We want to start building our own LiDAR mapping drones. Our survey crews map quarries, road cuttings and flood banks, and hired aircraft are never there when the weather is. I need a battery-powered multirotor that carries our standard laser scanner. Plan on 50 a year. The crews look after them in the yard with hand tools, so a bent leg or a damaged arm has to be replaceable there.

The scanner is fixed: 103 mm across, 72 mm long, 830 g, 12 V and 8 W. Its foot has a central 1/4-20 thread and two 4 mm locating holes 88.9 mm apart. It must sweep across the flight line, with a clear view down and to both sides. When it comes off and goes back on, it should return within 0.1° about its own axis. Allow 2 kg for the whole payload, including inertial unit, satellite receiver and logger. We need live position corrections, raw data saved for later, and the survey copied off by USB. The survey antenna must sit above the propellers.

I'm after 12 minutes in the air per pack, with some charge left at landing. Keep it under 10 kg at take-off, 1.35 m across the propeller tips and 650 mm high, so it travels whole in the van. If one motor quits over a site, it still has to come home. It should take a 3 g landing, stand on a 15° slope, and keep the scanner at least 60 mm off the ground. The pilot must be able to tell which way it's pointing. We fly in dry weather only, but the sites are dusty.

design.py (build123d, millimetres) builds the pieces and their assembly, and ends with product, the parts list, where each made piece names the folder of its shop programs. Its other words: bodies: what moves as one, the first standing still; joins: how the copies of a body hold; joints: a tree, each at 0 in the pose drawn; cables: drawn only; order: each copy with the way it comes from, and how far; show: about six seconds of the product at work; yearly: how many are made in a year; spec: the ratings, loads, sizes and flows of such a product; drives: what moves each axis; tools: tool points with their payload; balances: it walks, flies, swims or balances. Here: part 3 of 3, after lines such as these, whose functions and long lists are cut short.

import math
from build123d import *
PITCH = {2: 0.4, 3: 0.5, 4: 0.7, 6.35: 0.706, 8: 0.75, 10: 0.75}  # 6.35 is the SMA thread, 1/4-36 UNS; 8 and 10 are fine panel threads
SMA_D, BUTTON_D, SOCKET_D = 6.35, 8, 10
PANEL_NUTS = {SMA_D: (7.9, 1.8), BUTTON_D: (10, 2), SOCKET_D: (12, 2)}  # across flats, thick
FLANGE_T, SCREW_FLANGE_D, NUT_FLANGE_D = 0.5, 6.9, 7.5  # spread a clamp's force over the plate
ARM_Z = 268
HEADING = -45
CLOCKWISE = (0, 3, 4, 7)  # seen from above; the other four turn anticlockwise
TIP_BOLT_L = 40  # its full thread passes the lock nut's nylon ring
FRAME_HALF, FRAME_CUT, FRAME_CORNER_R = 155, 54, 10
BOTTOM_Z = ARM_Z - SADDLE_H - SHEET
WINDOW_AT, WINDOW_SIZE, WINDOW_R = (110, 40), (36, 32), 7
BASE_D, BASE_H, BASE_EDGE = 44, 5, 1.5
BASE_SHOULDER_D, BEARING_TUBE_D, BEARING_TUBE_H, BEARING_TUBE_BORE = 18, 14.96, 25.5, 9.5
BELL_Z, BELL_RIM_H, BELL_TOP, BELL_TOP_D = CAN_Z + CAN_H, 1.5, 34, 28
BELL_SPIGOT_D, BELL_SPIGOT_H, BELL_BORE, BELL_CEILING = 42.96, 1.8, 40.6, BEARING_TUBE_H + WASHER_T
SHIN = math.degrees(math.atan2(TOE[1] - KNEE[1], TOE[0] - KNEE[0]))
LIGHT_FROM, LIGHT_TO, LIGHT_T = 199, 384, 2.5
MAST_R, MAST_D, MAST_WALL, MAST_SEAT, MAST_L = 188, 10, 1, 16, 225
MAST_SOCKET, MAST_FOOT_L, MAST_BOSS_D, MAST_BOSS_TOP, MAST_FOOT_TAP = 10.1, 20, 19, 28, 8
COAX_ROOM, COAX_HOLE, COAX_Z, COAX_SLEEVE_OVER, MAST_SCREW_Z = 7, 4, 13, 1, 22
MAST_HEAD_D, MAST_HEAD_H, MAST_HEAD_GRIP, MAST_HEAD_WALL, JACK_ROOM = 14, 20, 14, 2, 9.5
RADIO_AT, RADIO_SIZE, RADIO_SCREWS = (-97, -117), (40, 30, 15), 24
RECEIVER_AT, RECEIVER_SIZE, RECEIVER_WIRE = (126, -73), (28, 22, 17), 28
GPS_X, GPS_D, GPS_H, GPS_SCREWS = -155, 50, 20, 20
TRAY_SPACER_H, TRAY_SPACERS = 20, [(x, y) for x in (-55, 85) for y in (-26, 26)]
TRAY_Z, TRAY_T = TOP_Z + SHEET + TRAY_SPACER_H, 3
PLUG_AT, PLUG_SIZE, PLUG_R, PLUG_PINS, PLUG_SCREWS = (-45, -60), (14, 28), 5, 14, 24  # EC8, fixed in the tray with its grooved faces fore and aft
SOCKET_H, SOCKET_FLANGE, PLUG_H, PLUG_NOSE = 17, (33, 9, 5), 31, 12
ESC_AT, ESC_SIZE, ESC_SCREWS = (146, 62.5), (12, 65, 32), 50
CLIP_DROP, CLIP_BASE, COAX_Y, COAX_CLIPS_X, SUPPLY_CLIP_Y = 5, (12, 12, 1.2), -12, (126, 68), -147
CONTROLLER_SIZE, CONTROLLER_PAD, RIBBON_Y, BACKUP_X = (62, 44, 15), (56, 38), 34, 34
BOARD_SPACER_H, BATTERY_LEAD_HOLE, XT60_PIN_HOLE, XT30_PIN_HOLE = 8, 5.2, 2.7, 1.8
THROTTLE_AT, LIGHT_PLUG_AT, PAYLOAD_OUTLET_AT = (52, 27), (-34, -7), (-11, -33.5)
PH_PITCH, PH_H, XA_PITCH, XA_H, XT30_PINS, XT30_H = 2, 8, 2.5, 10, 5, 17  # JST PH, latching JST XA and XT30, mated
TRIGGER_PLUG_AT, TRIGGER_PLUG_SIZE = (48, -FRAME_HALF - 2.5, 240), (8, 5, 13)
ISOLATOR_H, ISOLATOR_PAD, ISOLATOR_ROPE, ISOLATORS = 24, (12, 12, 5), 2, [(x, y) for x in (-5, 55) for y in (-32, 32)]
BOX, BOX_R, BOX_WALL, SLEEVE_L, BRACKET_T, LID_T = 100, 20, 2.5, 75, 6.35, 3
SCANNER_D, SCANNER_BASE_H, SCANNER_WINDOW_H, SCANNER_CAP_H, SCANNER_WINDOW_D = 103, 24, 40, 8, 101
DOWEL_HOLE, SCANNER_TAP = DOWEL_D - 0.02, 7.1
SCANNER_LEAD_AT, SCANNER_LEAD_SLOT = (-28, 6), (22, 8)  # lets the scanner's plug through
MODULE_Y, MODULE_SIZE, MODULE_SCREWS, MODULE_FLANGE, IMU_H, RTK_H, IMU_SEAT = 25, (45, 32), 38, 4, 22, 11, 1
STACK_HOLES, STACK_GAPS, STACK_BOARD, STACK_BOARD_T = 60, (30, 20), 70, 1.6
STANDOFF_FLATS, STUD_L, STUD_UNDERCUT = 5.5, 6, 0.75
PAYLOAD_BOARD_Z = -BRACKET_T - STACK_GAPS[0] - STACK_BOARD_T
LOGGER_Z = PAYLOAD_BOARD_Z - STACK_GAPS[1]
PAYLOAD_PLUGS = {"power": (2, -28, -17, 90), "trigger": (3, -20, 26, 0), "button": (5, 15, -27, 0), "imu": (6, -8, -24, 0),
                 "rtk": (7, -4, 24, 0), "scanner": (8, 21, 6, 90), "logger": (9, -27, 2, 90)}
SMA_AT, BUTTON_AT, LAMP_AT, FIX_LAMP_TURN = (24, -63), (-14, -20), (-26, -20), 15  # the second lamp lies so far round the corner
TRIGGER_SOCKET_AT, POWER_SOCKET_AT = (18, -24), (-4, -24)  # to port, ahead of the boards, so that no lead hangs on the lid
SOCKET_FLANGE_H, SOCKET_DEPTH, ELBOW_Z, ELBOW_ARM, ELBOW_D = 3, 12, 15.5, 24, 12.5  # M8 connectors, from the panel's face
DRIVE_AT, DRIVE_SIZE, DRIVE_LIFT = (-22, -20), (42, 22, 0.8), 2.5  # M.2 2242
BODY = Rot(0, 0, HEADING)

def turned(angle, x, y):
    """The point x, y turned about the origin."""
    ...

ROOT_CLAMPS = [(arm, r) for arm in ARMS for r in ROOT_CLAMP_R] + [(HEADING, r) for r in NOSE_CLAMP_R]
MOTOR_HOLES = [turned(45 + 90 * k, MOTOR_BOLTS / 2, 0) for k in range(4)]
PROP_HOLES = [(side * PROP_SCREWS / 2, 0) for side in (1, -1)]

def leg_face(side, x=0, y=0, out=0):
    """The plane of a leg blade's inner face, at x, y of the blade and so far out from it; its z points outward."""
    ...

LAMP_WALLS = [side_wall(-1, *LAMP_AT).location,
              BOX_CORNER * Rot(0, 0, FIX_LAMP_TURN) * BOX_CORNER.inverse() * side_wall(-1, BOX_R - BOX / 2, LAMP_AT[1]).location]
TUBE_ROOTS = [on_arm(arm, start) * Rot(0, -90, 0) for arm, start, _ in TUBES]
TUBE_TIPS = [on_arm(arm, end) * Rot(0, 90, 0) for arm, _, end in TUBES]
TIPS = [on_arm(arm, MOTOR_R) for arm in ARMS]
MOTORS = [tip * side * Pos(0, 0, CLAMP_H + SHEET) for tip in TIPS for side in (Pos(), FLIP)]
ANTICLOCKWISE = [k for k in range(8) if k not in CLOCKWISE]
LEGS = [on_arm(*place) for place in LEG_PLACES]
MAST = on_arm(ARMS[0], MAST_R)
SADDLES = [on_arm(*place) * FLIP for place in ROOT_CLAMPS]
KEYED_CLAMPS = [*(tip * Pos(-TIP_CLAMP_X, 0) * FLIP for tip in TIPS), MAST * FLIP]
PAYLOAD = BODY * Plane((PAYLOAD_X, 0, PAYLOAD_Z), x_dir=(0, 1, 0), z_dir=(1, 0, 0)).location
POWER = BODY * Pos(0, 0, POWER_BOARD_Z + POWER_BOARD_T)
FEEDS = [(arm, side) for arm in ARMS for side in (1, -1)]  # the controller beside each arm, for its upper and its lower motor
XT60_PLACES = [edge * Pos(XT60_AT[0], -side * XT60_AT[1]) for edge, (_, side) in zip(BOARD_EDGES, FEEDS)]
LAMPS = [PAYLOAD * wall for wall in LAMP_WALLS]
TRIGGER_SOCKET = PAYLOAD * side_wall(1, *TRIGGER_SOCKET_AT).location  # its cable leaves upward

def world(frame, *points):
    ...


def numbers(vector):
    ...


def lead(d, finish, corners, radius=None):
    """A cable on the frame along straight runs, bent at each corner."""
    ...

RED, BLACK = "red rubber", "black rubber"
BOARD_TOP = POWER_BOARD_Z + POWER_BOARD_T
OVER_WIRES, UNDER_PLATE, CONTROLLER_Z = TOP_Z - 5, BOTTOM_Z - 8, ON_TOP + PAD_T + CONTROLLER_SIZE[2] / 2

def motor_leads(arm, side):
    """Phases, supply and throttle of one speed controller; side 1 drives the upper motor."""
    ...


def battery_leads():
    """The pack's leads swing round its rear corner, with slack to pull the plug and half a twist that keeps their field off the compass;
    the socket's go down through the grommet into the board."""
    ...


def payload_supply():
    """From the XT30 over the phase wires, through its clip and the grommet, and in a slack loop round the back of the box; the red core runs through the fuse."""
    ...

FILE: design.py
def avionics_leads():
    front, rear, z = CONTROLLER_SIZE[0] / 2 - 0.5, 0.5 - CONTROLLER_SIZE[0] / 2, CONTROLLER_Z
    wx, wy = WINDOW_AT
    tx, ty, tz = TRIGGER_PLUG_AT
    light = turned(HEADING, *LIGHT_PLUG_AT)
    return [
        lead(3.4, "grey rubber", world(BODY, (0, CONTROLLER_SIZE[1] / 2 - 0.5, z), (0, RIBBON_Y + 10, z), (0, RIBBON_Y + 10, z - 17),
                                       (0, RIBBON_Y, z - 25), (0, RIBBON_Y, BOARD_TOP + XA_H)), 10.5),
        lead(2, RED, world(BODY, (front, 0, z), (BACKUP_X + 12, 0, z), (BACKUP_X + 12, 0, z - 15), (BACKUP_X, 0, z - 24), (BACKUP_X, 0, BOARD_TOP + XA_H))),
        lead(2.5, BLACK, world(BODY, (rear, 0, z), (GPS_X + GPS_D / 2, 0, z - 1))),
        lead(2, BLACK, world(BODY, (rear, -11, z), (-80, -11, z), (-80, -70, z)) + [
            (-wx, -wy, z), (-wx, -wy, UNDER_PLATE), (-wx, RADIO_AT[1] + RADIO_SIZE[1] / 2, UNDER_PLATE)]),
        lead(2, BLACK, world(BODY, (front, 11, z), (100, 11, z)) + [
            (wx + 10, -wy, z), (wx + 10, -wy, UNDER_PLATE), (wx + 10, RECEIVER_AT[1] + RECEIVER_SIZE[1] / 2, UNDER_PLATE)]),
        lead(1.6, "orange rubber", world(BODY, (front, -11, z), (100, -11, z)) + [
            (wy, -wx, z), (wy, -wx, OVER_WIRES + 1), (wy, ty - 2, OVER_WIRES + 1), (tx, ty, tz + 16), (tx, ty, tz + TRIGGER_PLUG_SIZE[2] / 2)]),
        lead(1.6, "orange rubber", [(tx, ty, tz - TRIGGER_PLUG_SIZE[2] / 2), (tx, ty, tz - 16)] + world(BODY, (96, 10, 196), (62, 60, 184)) + world(
            TRIGGER_SOCKET, (ELBOW_ARM + 14, 0, ELBOW_Z), (ELBOW_ARM, 0, ELBOW_Z)), 14),
        lead(1.6, BLACK, [(-LIGHT_FROM - 7, 10.5, ARM_Z - 5), (-LIGHT_FROM - 7, 20, ARM_Z - 5), (-FRAME_HALF - 10, 20, OVER_WIRES),
                          (*light, OVER_WIRES), (*light, BOARD_TOP + PH_H)]),
        lead(1.8, BLACK, world(MAST, (0, 0, MAST_SEAT + MAST_L + MAST_HEAD_H - MAST_HEAD_GRIP - MAST_HEAD_WALL - 8), (-2, 0, MAST_BOSS_TOP), (-2, 0, COAX_Z),
                               (19, 0, COAX_Z), (19, -16, 0), (10, -14, -20), (-14, COAX_Y, BOTTOM_Z - CLIP_DROP - ARM_Z)) + [(-30, COAX_Y, BOTTOM_Z - CLIP_DROP)] + world(
            PAYLOAD, (-BOX / 2 - 20, 104, SMA_AT[1]), (-BOX / 2 - 31, 65, SMA_AT[1]), (-BOX / 2 - 26, *SMA_AT), (-BOX / 2 - 12, *SMA_AT)), 6.5)]


def box_leads():
    """The sleeve goes on before the boards. Each lead then runs aft beside the payload board, and is plugged in from the open rear end."""
    top = PAYLOAD_BOARD_Z - PH_H
    plug = {name: (-x, y) for name, (_, x, y, _) in PAYLOAD_PLUGS.items()}
    lane, inner, back = STACK_BOARD / 2 + 6, BOX / 2 - SOCKET_DEPTH, LOGGER_Z - STACK_BOARD_T - 5
    (button_y, button_z), (trigger_y, trigger_z), (power_y, power_z) = BUTTON_AT, TRIGGER_SOCKET_AT, POWER_SOCKET_AT
    scanner_y, rtk_x, rtk_z, imu_x = SCANNER_LEAD_AT[1], plug["rtk"][0], -BRACKET_T - RTK_H, MODULE_SCREWS / 2 - 4

    def round_the_board(name, x, y, z, over=9.5):
        return [(x, y, z), (x, y, top - over), (*plug[name], top - over), (*plug[name], top)]
    runs = [
        (3, [(*SCANNER_LEAD_AT, 0), (*SCANNER_LEAD_AT, -14), *round_the_board("scanner", -lane, scanner_y, -28)]),
        (2.5, [(imu_x, -20, -20), (imu_x + 8.5, -20, -20), *round_the_board("imu", imu_x + 8.5, -lane, -20)]),
        (2.5, [(rtk_x, MODULE_Y - 1, rtk_z), (rtk_x, MODULE_Y - 1, rtk_z - 10), *round_the_board("rtk", rtk_x, lane, rtk_z - 10)]),
        (1.8, [(inner, power_y, power_z), (inner - 10, power_y, power_z), (inner - 10, plug["power"][1], power_z),
               *round_the_board("power", lane, plug["power"][1], power_z)]),
        (1.6, [(inner, trigger_y, trigger_z), (plug["trigger"][0], trigger_y, trigger_z), *round_the_board("trigger", plug["trigger"][0], lane - 2, trigger_z)]),
        (1.6, [(14 - BOX / 2, button_y, button_z), (-22, button_y, button_z), *round_the_board("button", -22, -lane, button_z)]),
        (1.2, [(7.5 - BOX / 2, *LAMP_AT), (12 - BOX / 2, *LAMP_AT), (12 - BOX / 2, button_y - BUTTON_D / 2, button_z)]),
        (1.2, [*world(LAMP_WALLS[1], (0, 0, -7.6), (0, 0, -13)), (14 - BOX / 2, button_y - BUTTON_D / 2, button_z)]),
        (1.8, [(lane - 6, plug["logger"][1], back), *round_the_board("logger", lane + 1.5, plug["logger"][1], back, 6.5)]),
        (1.8, [(6 - BOX / 2, *SMA_AT), (3 - lane, *SMA_AT), (3 - lane, SMA_AT[0], rtk_z - 10), (-10, SMA_AT[0], rtk_z - 10), (-10, SMA_AT[0], rtk_z)])]
    return [lead(d, BLACK, world(PAYLOAD, *corners)) for d, corners in runs]


# ---------------------------------------------------------------- bodies, joins and order of assembly

def copies(name, count, group=0):
    """The names of the group-th set of so many copies."""
    return [f"{name}-{group * count + k + 1}" for k in range(count)]


def one(name, k=0):
    return f"{name}-{k + 1}"


def way(frame, x, y, z):
    start, end = world(frame, (0, 0, 0), (x, y, z))
    return [round(v, 6) for v in (end - start).normalized()]


def put(names, toward, travel=40):
    return {"put": [names] if isinstance(names, str) else names, "from": toward, "travel": travel}


def first(*names):
    return {"put": list(names)}


def group(name, *steps):
    return {"group": name, "steps": list(steps)}


UP, DOWN = [0, 0, 1], [0, 0, -1]
ROTOR_NAMES = [f"{arm} {level} rotor" for arm in ("right", "far", "left", "near") for level in ("upper", "lower")]
PROP_NAMES = [one("Propeller CW", CLOCKWISE.index(k)) if k in CLOCKWISE else one("Propeller CCW", ANTICLOCKWISE.index(k)) for k in range(8)]
LEG_TUBES = ["Arm tube-2", "Arm tube-3", "Nose tube-1"]
ROOT_TUBES = [one("Arm tube", k // 2) for k in range(8)] + 2 * ["Nose tube-1"]
ROOT_CAPS, MAST_CAP = [one("Tube clamp", 12 + k) for k in range(len(ROOT_CLAMPS))], one("Keyed clamp", 4)
PIN_SEATS = copies("Keyed clamp", len(KEYED_CLAMPS)) + copies("Root saddle", len(SADDLES))[::2]
ADAPTER_NAMES = [one("Lower propeller adapter" if k % 2 else "Propeller adapter", k // 2) for k in range(8)]
POWER_BOARD_PLUGS = copies("XT60 socket", 8) + copies("Three-pin plug", 8) + ["Two-pin plug-1", "Ribbon plug-1", "Backup plug-1", "XT30 plug-1"]
PH_NAMES = {2: "Two-pin plug", 3: "Three-pin plug", 5: "Five-pin plug", 6: "Six-pin plug", 7: "Seven-pin plug", 8: "Eight-pin plug", 9: "Nine-pin plug"}
PAYLOAD_BOARD_PLUGS = [one(name, sum(plug.startswith(name) for plug in POWER_BOARD_PLUGS)) for name in PH_NAMES.values()]
SCANNER = ["Scanner base-1", "Scanner head-1", "Scanner window-1", "Scanner cap-1"]
SCANNER_PINS = ["Scanner dowel-1", "Diamond pin-1"]


def motor_stator(k):
    return [*(one(name, k) for name in ("Motor base", "Stator core", "Stator winding")), *copies("Bearing outer ring", 2, k)]


def motor_rotor(k):
    return [*(one(name, k) for name in ("Motor bell", "Magnet ring", "Motor shaft", "Thrust washer", "Shaft clip")), *copies("Bearing inner ring", 2, k)]


def rotor_body(k):
    return [*motor_rotor(k), ADAPTER_NAMES[k], PROP_NAMES[k], one("Propeller cover", k), *copies("Propeller screw", 2, k)]


def motor_joins(k):
    return [[one("Lead sleeve", k), one("Motor base", k), "press"], [one("XT60 plug", k), one("XT60 socket", k), "press"],
            *([plug, one("Speed controller", k), "press"] for plug in copies("Phase plug", 3, k))]


def motor_group(k):
    back = way(MOTORS[k], 0, 0, -1)
    return group(f"motor {k + 1}", first(*motor_stator(k), *motor_rotor(k)), put(one("Motor plate", k), back, 15),
                 put(copies("Motor screw", 4, k), back, 15), put(one("Lead sleeve", k), back, 15))


def keyed_group(k):
    return group(f"keyed clamp {k + 1}", first(one("Keyed clamp", k)), put(one("Tube pin", k), DOWN, 15))


def collar_steps(leg):
    return [put(one("Leg collar", leg), way(LEGS[leg], -1, 0, 0), 120), put(one("Key screw", leg), UP),
            put(one("Pinch screw", leg), way(LEGS[leg] * leg_face(-1).location, 0, 0, 1))]

def arm_steps(k):
    extras = {1: collar_steps(0), 2: collar_steps(1) + [put("Heading light-1", DOWN)]}.get(k, [])
    *upper, lower = copies("Tube clamp", 3, k)
    return [motor_group(2 * k), motor_group(2 * k + 1), keyed_group(k), group(
        f"arm {k + 1}", first(one("Arm tube", k)), put(f"@keyed clamp {k + 1}", DOWN), put(lower, DOWN), put(upper, UP),
        put(f"@motor {2 * k + 1}", UP), put(f"@motor {2 * k + 2}", DOWN), put(copies("Tip bolt", 4, k), UP, 80), put(copies("Tip nut", 4, k), DOWN, 60), *extras,
        put(one("Tube plug", k), way(TUBE_TIPS[k], 0, 0, 1), 15), put(one("Tube bush", k), way(TUBE_ROOTS[k], 0, 0, 1), 15))]


def leg_steps(leg):
    port, starboard = [way(LEGS[leg] * leg_face(side).location, 0, 0, 1) for side in (1, -1)]
    return [group(f"leg {leg + 1}", first(one("Leg blade", 2 * leg)), put(one("Leg spacer", leg), starboard, 25), put(one("Knee screw", 2 * leg), port, 20),
                  put(one("Leg blade", 2 * leg + 1), starboard, 25), put(one("Knee screw", 2 * leg + 1), starboard, 20),
                  put(one("Toe rivet", leg), port, 15), put(one("Foot cap", leg), way(LEGS[leg] * Rot(90, 0, SHIN), 1, 0, 0), 25)),
            put(f"@leg {leg + 1}", DOWN, 50), put(copies("Blade screw", 2, 2 * leg), port, 20), put(copies("Blade screw", 2, 2 * leg + 1), starboard, 20)]


def propeller_steps(k):
    out = way(MOTORS[k], 0, 0, 1)
    return [put(ADAPTER_NAMES[k], out, 20), put(PROP_NAMES[k], out, 20), put(one("Propeller cover", k), out, 20), put(copies("Propeller screw", 2, k), out)]


FORE, AFT, PORT, STARBOARD = way(BODY, 1, 0, 0), way(BODY, -1, 0, 0), way(BODY, 0, 1, 0), way(BODY, 0, -1, 0)
ORDER = [
    first("Bottom plate-1"),
    put(copies("Root saddle", 10), UP), put(copies("Saddle screw", 20), DOWN), put(copies("Tube pin", 5, 1), UP),
    put(copies("Frame post", 8), UP), put(copies("Post screw", 8), DOWN),
    put(copies("Deck post", 4), DOWN), put(copies("Deck screw", 4), UP),
    put("Downlink radio-1", DOWN), put(copies("Radio screw", 2), UP), put("Receiver-1", DOWN), put("Lead grommet-1", DOWN, 20),
    put(copies("Coax clip", 2), DOWN), put("Supply clip-1", UP),
    put(copies("Speed controller", 8), UP), put(copies("Controller screw", 16), DOWN),
    put(copies("Board spacer", 4), UP), put(copies("Board screw", 4), DOWN),
    group("power board", first("Power board-1"), put(POWER_BOARD_PLUGS, UP)),
    put("@power board", UP, 60), put(copies("Board screw", 4, 1), UP),
    put("Battery socket-1", UP),  # it stands on its two leads, which are soldered into the board on the bench
    *(put(one("XT60 plug", k), way(POWER * place, 1, 0, 0), 12) for k, place in enumerate(XT60_PLACES)),
    *(step for k in range(4) for step in (*arm_steps(k), put(f"@arm {k + 1}", UP, 80), put(copies("Phase plug", 6, k), way(TIPS[k], -1, 0, 0), 12))),
    group("nose", first("Nose tube-1"), *collar_steps(2), put("Tube plug-5", FORE, 15), put("Tube plug-6", AFT, 15)),
    put("@nose", UP, 80), put(ROOT_CAPS, UP), put(copies("Inner clamp screw", 10), UP),
    group("top plate", first("Top plate-1"), put(copies("Tray spacer", 4), UP), put(copies("Spacer screw", 4), DOWN), put("Battery grommet-1", UP, 20),
          put("GPS puck-1", UP), put(copies("GPS screw", 2), DOWN), put("Controller pad-1", UP), put("Flight controller-1", UP)),
    put("@top plate", UP, 80), put(copies("Outer clamp screw", 10), UP), put(copies("Post screw", 8, 1), UP),
    put("Battery tray-1", UP), put(copies("Tray screw", 4), UP), put(copies("Socket screw", 2), UP), put("Battery pad-1", UP),
    *(step for leg in range(3) for step in leg_steps(leg)),
    keyed_group(4), put("@keyed clamp 5", DOWN), put("Mast foot-1", UP), put(copies("Mast foot screw", 2), DOWN), put("Coax sleeve-1", [1, 0, 0], 15),
    group("mast", first("Mast head-1"), put("Antenna jack-1", DOWN), put("SMA nut-1", UP), put("RTK antenna-1", UP), put("Mast-1", DOWN)),
    put("@mast", UP), put("Mast screw-1", [1, 0, 0], 20), put("Downlink antenna-1", [0, -1, 0]),
    group("payload board", first("Payload board-1"), put(PAYLOAD_BOARD_PLUGS, AFT)),
    group("sleeve", first("Box sleeve-1"), put(["Box jack-1", "Box button-1"], STARBOARD), put(["SMA nut-2", "Button nut-1", "Box lamp-1"], PORT, 20),
          put("Box lamp-2", way(LAMPS[1], 0, 0, -1), 20), put(["Box socket-1", "Trigger socket-1"], PORT), put(copies("Box socket nut", 2), STARBOARD, 20)),
    group("logger", first("Logger-1", "Logger ports-1"), put("Drive-1", PORT), put("Drive screw-1", AFT)),
    group("payload plate", first("Payload plate-1"), put(copies("Isolator", 4), UP), put(copies("Isolator screw", 4), DOWN)),
    group("payload", first("Scanner bracket-1"), put(SCANNER_PINS, FORE), put(SCANNER, FORE), put("Scanner screw-1", AFT),
          put(["IMU-1", "RTK receiver-1"], AFT), put(copies("Module screw", 4), AFT), put(copies("Long standoff", 4), AFT),
          put("@sleeve", AFT, 90), put(copies("Box screw", 4), FORE, 90),  # the coax is pushed on to the RTK receiver
          put("@payload board", AFT, 60), put(copies("Short standoff", 4), AFT, 60),  # all seven leads are plugged into the board
          put("@logger", AFT), put(copies("Logger screw", 4), AFT), put("Box lid-1", AFT), put(copies("Box screw", 4, 1), AFT),
          put("USB cap-1", STARBOARD, 20),
          put(copies("Hanger spacer", 4), UP), put("@payload plate", UP), put(copies("Hanger screw", 4), UP, 60),
          put("Isolator deck-1", UP), put(copies("Isolator screw", 4, 1), UP)),
    put("@payload", DOWN, 60), put(copies("Deck screw", 4, 1), DOWN, 160),
    put(["Box plug-1", "Trigger elbow-1"], PORT, 20), put("Fuse holder-1", DOWN), put("Trigger plug-1", [0, -1, 0]),
    put(["Battery cells-1", "Battery wrap-1"], UP), {"put": ["Battery strap-1"], "in_place": "tied"}, put("Battery plug-1", UP),
    *(step for k in range(8) for step in propeller_steps(k))]


def made(folder, material, finish):
    return {"folder": folder, "material": material, "finish": finish}


def bought(name, material, finish, grams, *threads, **more):
    return {"bought": name, "material": material, "finish": finish, "grams": grams, **({"threads": list(threads)} if threads else {}), **more}


def thread(d, start, end, male=False, pitch=None):
    return {"male": male, "d": d, "pitch": pitch or PITCH[d], "from": list(start), "to": list(end)}


def standard(name, *pieces):
    return {piece: {"bought": name, "finish": "stainless steel"} for piece in pieces}


def flange_screw(length, grams):
    return bought(f"flanged button head screw ISO 7380-2 M3 x {length}, A2", "stainless steel", "stainless steel", grams, thread(3, (0, 0, 0), (0, 0, -length), True))


def panel_nut(name, d, grams):
    flats, thick = PANEL_NUTS[d]
    return bought(f"thin panel nut {name}, hexagon {flats}, {thick} thick, brass", "brass", "nickel", grams, thread(d, (0, 0, 0), (0, 0, thick)))


def m8_socket(contacts):
    return bought(f"M8 panel socket with flying leads, {contacts} contacts, hexagon flange, 30 V 3 A", "brass", "nickel", 6.3,
                  thread(SOCKET_D, (0, 0, 0), (0, 0, -SOCKET_DEPTH), True), thread(8, (0, 0, SOCKET_FLANGE_H), (0, 0, SOCKET_FLANGE_H - 7), pitch=1))


def m8_plug(pins):
    return bought(f"M8 angled plug moulded on its leads, {pins} pins, 30 V 3 A", "PA6", "black plastic", 6,
                  thread(8, (0, 0, SOCKET_FLANGE_H), (0, 0, SOCKET_FLANGE_H - 6.5), True, 1))


def standoff(length, grams):
    return bought(f"male-female hexagon standoff M3 x {length} + {STUD_L}, {STANDOFF_FLATS} across flats, brass", "brass", "brass", grams,
                  thread(3, (0, 0, -STUD_UNDERCUT), (0, 0, -STUD_L), True), thread(3, (0, 0, length), (0, 0, length - STUD_L)))


AL5052, AL6061, AL7075, ANODISED = "aluminium 5052-H32", "aluminium 6061-T6", "aluminium 7075-T6", "black anodised"
MOTOR = "brushless outrunner motor 4014, 380 KV, 25 A, shaft 4, balanced"
LOGGER = "single-board logging computer 5 V 6 W"
LIDAR = "16-channel LiDAR scanner 103 x 72, 905 nm, 12 V 8 W, with its head motor"
PACK = "lithium polymer battery pack 6S 22.2 V 14 Ah 15 C, with balance lead, thermistor and protection"  # the balance lead is left off

product = {
    "name": "Coaxial eight-rotor LiDAR survey drone",
    "yearly": 50,
    "pieces": {
        "Bottom plate": made("bottom_plate", AL7075, ANODISED),
        "Top plate": made("top_plate", AL7075, ANODISED),
        "Battery tray": made("battery_tray", AL5052, ANODISED),
        "Isolator deck": made("isolator_deck", AL7075, ANODISED),
        "Payload plate": made("payload_plate", AL7075, ANODISED),
        "Motor plate": made("motor_plate", AL7075, ANODISED),
        "Arm tube": made("arm_tube", AL6061, ANODISED),
        "Nose tube": made("nose_tube", AL6061, ANODISED),
        "Mast": made("mast", AL6061, ANODISED),
        "Tube clamp": made("tube_clamp", AL6061, ANODISED),
        "Keyed clamp": made("keyed_clamp", AL6061, ANODISED),
        "Root saddle": made("root_saddle", AL6061, ANODISED),
        "Frame post": made("frame_post", AL6061, ANODISED),
        "Deck post": made("deck_post", AL6061, ANODISED),
        "Leg blade": made("leg_blade", AL7075, ANODISED),
        "Leg collar": made("leg_collar", AL6061, ANODISED),
        "Leg spacer": made("leg_spacer", AL6061, ANODISED),
        "Mast foot": made("mast_foot", AL6061, ANODISED),
        "Mast head": made("mast_head", AL6061, ANODISED),
        "Propeller adapter": made("propeller_adapter", AL6061, ANODISED),
        "Lower propeller adapter": made("propeller_adapter", AL6061, "gold anodised"),
        "Propeller cover": made("propeller_cover", AL6061, "aluminium"),
        "Scanner bracket": made("scanner_bracket", AL6061, "aluminium"),
        "Box sleeve": made("box_sleeve", AL6061, "aluminium"),  # wire-cut from a block
        "Box lid": made("box_lid", AL6061, "aluminium"),
        "Battery pad": made("battery_pad", "foam", "black foam"),
        "Controller pad": made("controller_pad", "foam", "black foam"),
        "Power board": made("power_board", "FR4", "black plastic"),  # coated after soldering, with its sockets masked
        "Payload board": made("payload_board", "FR4", "green plastic"),

        "Motor base": bought(MOTOR, "aluminium", "aluminium", 21, *(thread(3, (x, y, 0), (x, y, BASE_H)) for x, y in MOTOR_HOLES)),
        "Stator core": bought(MOTOR, "electrical steel", "steel", 52),
        "Stator winding": bought(MOTOR, "copper", "copper", 30),
        "Motor bell": bought(MOTOR, "aluminium", "aluminium", 15, *(thread(3, (x, y, BELL_TOP), (x, y, BELL_CEILING)) for x, y in PROP_HOLES)),
        "Magnet ring": bought(MOTOR, "steel", "#15171c paint", 33),
        "Motor shaft": bought(MOTOR, "stainless steel", "stainless steel", 7),
        "Bearing outer ring": bought(MOTOR, "bearing steel", "steel", 1.3),
        "Bearing inner ring": bought(MOTOR, "bearing steel", "steel", 0.6),
        "Thrust washer": bought(MOTOR, "brass", "brass", 0.15),
        "Shaft clip": bought(MOTOR, "spring steel", "blackened steel", 0.1),
        "Propeller CW": bought("carbon propeller 15 x 5.5 inch, clockwise", "carbon composite", "#e6ebef plastic", 27),
        "Propeller CCW": bought("carbon propeller 15 x 5.5 inch, anticlockwise", "carbon composite", "#e6ebef plastic", 27),
        "Speed controller": bought("brushless speed controller 6S 40 A with current telemetry, finned case", "aluminium", ANODISED, 42,
                                   *(thread(3, (0, y, 0), (0, y, 5.5)) for y in (ESC_SCREWS / 2, -ESC_SCREWS / 2))),
        "Flight controller": bought("flight controller 5 V 2.5 W with gyros, accelerometers, barometer, two supply inputs and current-limited ports",
                                    "ABS", "dark grey plastic", 40),
        "GPS puck": bought("GPS and compass module 5 V with arming button", "ASA", "white plastic", 33,
                           *(thread(3, (0, y, 0), (0, y, 6)) for y in (GPS_SCREWS / 2, -GPS_SCREWS / 2))),
        "Receiver": bought("2.4 GHz control receiver 5 V", "ABS", "black plastic", 13),
        "Downlink radio": bought("900 MHz telemetry radio 5 V 1 W", "aluminium", ANODISED, 30,
                                 *(thread(3, (x, 0, 0), (x, 0, 6)) for x in (RADIO_SCREWS / 2, -RADIO_SCREWS / 2)),
                                 thread(SMA_D, *((0, RADIO_SIZE[1] / 2 + y, RADIO_SIZE[2] / 2) for y in (0, 6)), True)),
        "Downlink antenna": bought("900 MHz elbow whip antenna, SMA", "TPE", "dark grey plastic", 12, thread(SMA_D, (0, 0, 0), (0, -6.5, 0))),
        "RTK antenna": bought("helical L1/L2 GNSS antenna, SMA", "ASA", "#6f7f88 plastic", 22, thread(SMA_D, (0, 0, 0), (0, 0, 8))),
        "Antenna jack": bought("SMA bulkhead jack, crimp", "brass", "brass", 3, thread(SMA_D, (0, 0, 0), (0, 0, 9), True)),
        "Heading light": bought("self-adhesive LED strip 12 V 2 W in a pink sleeve", "silicone", "#c8358c plastic", 16),
        "Foot cap": bought("rubber end cap for 10 x 8 flat bar", "rubber", "black rubber", 1),
        "Toe rivet": bought("semi-tubular rivet 3 x 8, oval head, steel, grips 6.2", "steel", "zinc steel", 0.5, set=True),
        "Battery grommet": bought("rubber grommet for a 40 mm hole, 40 x 34, 2 mm panel", "rubber", "black rubber", 4.5, flexible=True),
        "Lead grommet": bought("rubber grommet for a 12 mm hole, 12 x 8, 2 mm panel", "rubber", "black rubber", 1, flexible=True),
        "Tube plug": bought("ribbed end plug for tube 18 x 1.5", "LDPE", "black plastic", 0.6),
        "Tube bush": bought("ribbed cable bush for tube 18 x 1.5, bore 12", "LDPE", "black plastic", 0.5),
        "Lead sleeve": bought("silicone sleeving 9 x 8", "silicone", "black rubber", 0.2),
        "Coax sleeve": bought("silicone sleeving 4 x 2.5", "silicone", "black rubber", 0.1),
        "Coax clip": bought("self-adhesive cable clip for 2 mm", "PA6", "black plastic", 0.3),
        "Supply clip": bought("self-adhesive cable clip for 5 mm", "PA6", "black plastic", 0.4),
        "Battery cells": bought(PACK, "lithium polymer", "#2f4650 plastic", 1620),
        "Battery wrap": bought(PACK, "PVC", "#c5d5e0 plastic", 50),
        "Battery strap": bought("hook-and-loop battery strap 25 x 400", "fabric", "#3f5f7c fabric", 14, flexible=True),
        "Battery socket": bought("anti-spark battery socket EC8 with panel flange, 170 A, 240 A in bursts", "PA6", "#3f86c0 plastic", 24,
                                 *(thread(3, (x, 0, -TRAY_T), (x, 0, -TRAY_T - SOCKET_FLANGE[2])) for x in (PLUG_SCREWS / 2, -PLUG_SCREWS / 2))),
        "Battery plug": bought("anti-spark battery plug EC8, 170 A, 240 A in bursts", "PA6", "#3f86c0 plastic", 24),
        "Phase plug": bought("3.5 mm bullet plug, 40 A, sleeved", "brass", "black rubber", 0.9),
        "XT60 socket": bought("XT60PW board socket, 60 A", "PA6", "yellow plastic", 4),
        "XT60 plug": bought("XT60 plug, 60 A", "PA6", "yellow plastic", 3.5),
        "XT30 plug": bought("XT30 board socket with its plug, 15 A", "PA6", "yellow plastic", 2),
        **{name: bought(f"JST PH header with its plug, {pins} pins", "PA6", "white plastic", (pins + 1) / 10) for pins, name in PH_NAMES.items()},
        "Ribbon plug": bought("latching JST XA header with its plug, 12 pins, 3 A", "PA6", "white plastic", 2.6),
        "Backup plug": bought("latching JST XA header with its plug, 2 pins, 3 A", "PA6", "white plastic", 0.6),
        "Trigger plug": bought("JST in-line plug pair, 3 pins", "PA6", "white plastic", 0.8),  # hangs on its leads
        "Fuse holder": bought("in-line fuse holder 5 x 20 with 3 A fuse", "PA6", "red plastic", 6),  # hangs on its leads, below the supply clip
        "Isolator": bought("compact wire-rope isolator 24 high, M4, 8 N/mm", "stainless steel", "blackened steel", 7,
                           thread(4, (0, 0, 0), (0, 0, ISOLATOR_PAD[2])), thread(4, (0, 0, ISOLATOR_H), (0, 0, ISOLATOR_H - ISOLATOR_PAD[2]))),

        "Scanner base": bought(LIDAR, "aluminium", "#c3cacd paint", 330, thread(6.35, (0, 0, 0), (0, 0, SCANNER_TAP), pitch=1.27)),
        "Scanner head": bought(LIDAR, "aluminium", ANODISED, 330),
        "Scanner window": bought(LIDAR, "PC", "#0e1a20 plastic", 50),
        "Scanner cap": bought(LIDAR, "aluminium", "#c3cacd paint", 120),
        "IMU": bought("MEMS inertial measurement unit 5 V 1.5 W, 400 Hz", "aluminium", "orange paint", 55),
        "RTK receiver": bought("dual-band RTK receiver module 5 V 1 W, two serial ports", "aluminium", "aluminium", 25),
        "Logger": bought(LOGGER, "FR4", "green plastic", 65,
                         thread(2, *((DRIVE_AT[0] + DRIVE_SIZE[0] - 3, DRIVE_AT[1], z) for z in (-STACK_BOARD_T - DRIVE_LIFT, 0)))),
        "Logger ports": bought(LOGGER, "steel", "nickel", 5, inside="black plastic"),
        "Drive": bought("solid-state drive M.2 2242, 256 GB", "FR4", "black plastic", 5),
        "Box jack": bought("SMA panel jack with its cable plug", "brass", "nickel", 5, thread(SMA_D, (0, 0, 0), (0, 0, -6), True)),
        "Box socket": m8_socket(4),
        "Box plug": m8_plug(4),
        "Trigger socket": m8_socket(3),
        "Trigger elbow": m8_plug(3),
        "Box socket nut": panel_nut("M10x0.75", SOCKET_D, 0.8),
        "Button nut": panel_nut("M8x0.75", BUTTON_D, 0.6),
        "SMA nut": panel_nut("1/4-36", SMA_D, 0.4),
        "Box button": bought("panel push button M8, momentary, 24 V 1 A", "brass", "dark blue plastic", 4, thread(8, (0, 0, 0), (0, 0, -14), True)),
        "Box lamp": {"bought": "LED 3", "finish": "dark red plastic"},
        "USB cap": bought("silicone plug 20.6 x 19.6, cut to order from 6 mm sheet, 60 Shore A", "silicone", "black rubber", 2.6),

        "Tray spacer": bought("aluminium round spacer M3 x 20, threaded, outside 6", "aluminium", ANODISED, 1.2, thread(3, (0, 0, 0), (0, 0, TRAY_SPACER_H))),
        "Board spacer": bought("aluminium round spacer M3 x 8, threaded, outside 6", "aluminium", "aluminium", 0.5, thread(3, (0, 0, 0), (0, 0, BOARD_SPACER_H))),
        "Hanger spacer": bought("aluminium round spacer M4 x 15, plain, outside 8", "aluminium", "aluminium", 1.5),
        "Long standoff": standoff(STACK_GAPS[0], 6.7),
        "Short standoff": standoff(STACK_GAPS[1], 4.5),
        "Scanner screw": bought("socket cap screw 1/4-20 UNC x 1/2", "stainless steel", "stainless steel", 6, thread(6.35, (0, 0, 0), (0, 0, -12.7), True, 1.27)),
        "Diamond pin": bought("diamond locating pin, press-fit shank 3 m6 x 5, relieved head 3.98 x 5", "stainless steel", "stainless steel", 0.6),
        "Saddle screw": flange_screw(8, 0.7),
        "Outer clamp screw": flange_screw(25, 1.4),
        "Tip bolt": flange_screw(TIP_BOLT_L, 2.1),
        "Tip nut": bought("flanged nylon-insert lock nut M3, A2", "stainless steel", "stainless steel", 0.6, thread(3, (0, 0, 0), (0, 0, FLANGE_T + 4))),
        **standard("ISO2338 3x6", "Tube pin"),
        **standard("ISO2338 4x10", "Scanner dowel"),
        **standard("ISO7380 M3x5", "Board screw"),
        **standard("ISO7380 M3x6", "Motor screw", "Radio screw", "GPS screw", "Controller screw", "Logger screw"),
        **standard("ISO7380 M3x8", "Post screw", "Blade screw", "Knee screw", "Spacer screw", "Socket screw", "Module screw"),
        **standard("ISO7380 M3x10", "Key screw"),
        **standard("ISO7380 M3x25", "Propeller screw"),
        **standard("ISO7380 M4x8", "Deck screw", "Isolator screw"),
        **standard("ISO7380 M4x12", "Box screw"),
        **standard("ISO7380 M4x25", "Hanger screw"),
        **standard("ISO4762 M2x4", "Drive screw"),
        **standard("ISO4762 M3x20", "Inner clamp screw", "Mast foot screw"),
        **standard("ISO10642 M3x10", "Tray screw"),
        **standard("ISO10642 M3x20", "Pinch screw"),
        **standard("ISO4026 M3x4", "Mast screw"),
    },
    # The payload sways some millimetres on its isolators, and is taken as part of the frame
    "bodies": {"frame": ["Bottom plate-1"], **{name: rotor_body(k) for k, name in enumerate(ROTOR_NAMES)}, "scanner head": ["Scanner head-1"]},
    # "press" on an electric plug is the grip of its sprung contacts; "glue" on pads, clips, light and receiver is their adhesive tape;
    # "tie" on the strap is its hook-and-loop
    "joins": [
        *(join for k in range(8) for join in motor_joins(k)),
        *([half, one("Arm tube", k), "clamp"] for k in range(4) for half in (*copies("Tube clamp", 3, k), one("Keyed clamp", k))),
        *([one("Tube pin", k), seat, "press"] for k, seat in enumerate(PIN_SEATS)),
        *([half, tube_name, "clamp"] for k, tube_name in enumerate(ROOT_TUBES) for half in (ROOT_CAPS[k], one("Root saddle", k))),
        *([one("Leg collar", k), tube_name, "clamp"] for k, tube_name in enumerate(LEG_TUBES)),
        *([one("Foot cap", k // 2), one("Leg blade", k), "glue"] for k in range(6)),
        *([one(end, k), one("Arm tube", k), "press"] for k in range(4) for end in ("Tube plug", "Tube bush")),
        ["Tube plug-5", "Nose tube-1", "press"], ["Tube plug-6", "Nose tube-1", "press"], ["Coax sleeve-1", "Mast foot-1", "press"],
        *([one("Toe rivet", k // 2), one("Leg blade", k), "stake"] for k in range(6)),
        *([plug, "Power board-1", "solder"] for plug in POWER_BOARD_PLUGS),
        *([plug, "Payload board-1", "solder"] for plug in PAYLOAD_BOARD_PLUGS),
        *([clip_name, "Bottom plate-1", "glue"] for clip_name in copies("Coax clip", 2) + ["Supply clip-1"]),
        *([pin_name, "Scanner bracket-1", "press"] for pin_name in SCANNER_PINS),
        [MAST_CAP, "Arm tube-1", "clamp"], ["Mast foot-1", "Arm tube-1", "clamp"],
        ["Mast head-1", "Mast-1", "glue"], ["Heading light-1", "Arm tube-3", "glue"],
        ["Receiver-1", "Bottom plate-1", "glue"], ["Controller pad-1", "Top plate-1", "glue"], ["Flight controller-1", "Controller pad-1", "glue"],
        ["Battery pad-1", "Battery tray-1", "glue"], ["Battery strap-1", "Battery wrap-1", "tie"], ["Battery strap-1", "Battery tray-1", "tie"],
        ["Logger ports-1", "Logger-1", "solder"], ["Battery plug-1", "Battery socket-1", "press"],
        ["Box lamp-1", "Box sleeve-1", "glue"], ["Box lamp-2", "Box sleeve-1", "glue"], ["USB cap-1", "Box sleeve-1", "press"],
        ["Battery grommet-1", "Top plate-1", "snap"], ["Lead grommet-1", "Bottom plate-1", "snap"]],
    "joints": [
        *({"name": name, "type": "hinge", "on": "frame", "moves": name, "at": numbers((MOTORS[k] * Pos(0, 0, BEARING_TUBE_H / 2)).position), "axis": UP}
          for k, name in enumerate(ROTOR_NAMES)),
        {"name": "scan", "type": "hinge", "on": "frame", "moves": "scanner head", "at": numbers((PAYLOAD * Pos(0, 0, SCANNER_BASE_H + 10)).position), "axis": FORE}],
    "drives": [  # 380 rpm/V gives 0.025 N m/A: 18 A steady, 25 A peak, 7,000 rpm under the propeller
        *({"joint": name, "by": [one("Stator core", k), one("Magnet ring", k)], "rated": 0.45, "peak": 0.62, "speed": 42000} for k, name in enumerate(ROTOR_NAMES)),
        {"joint": "scan", "by": ["Scanner base-1", "Scanner head-1"], "rated": 0.02, "peak": 0.05, "speed": 7200}],
    "tools": [{"on": "Payload plate-1", "at": numbers(PAYLOAD.position), "payload_kg": 2}],  # the rating includes the 1.6 kg of scanner and box that are drawn
    "balances": True,
    "cables": [*(cable for feed in FEEDS for cable in motor_leads(*feed)), *battery_leads(), *payload_supply(), *avionics_leads(), *box_leads()],
    "order": ORDER,
    "show": [
        {"move": {"scan": 360}, "seconds": 1},
        *({"move": {"scan": 360 + angle, **{name: -angle if k in CLOCKWISE else angle for k, name in enumerate(ROTOR_NAMES)}}, "seconds": seconds, "steady": True}
          for angle, seconds in ((360, 2), (2160, 3)))],
    "spec": {"grams": 8500,
             "volts": 22.2, "watts": 1250, "run_hours": 0.2,
             "loads": [{"on": "Motor plate-1", "newtons": 40, "way": UP},  # a pair of rotors at full throttle
                       {"on": "Battery tray-1", "newtons": 60, "way": DOWN}, {"on": "Payload plate-1", "newtons": 60, "way": DOWN}]},  # a landing at 3 g
}
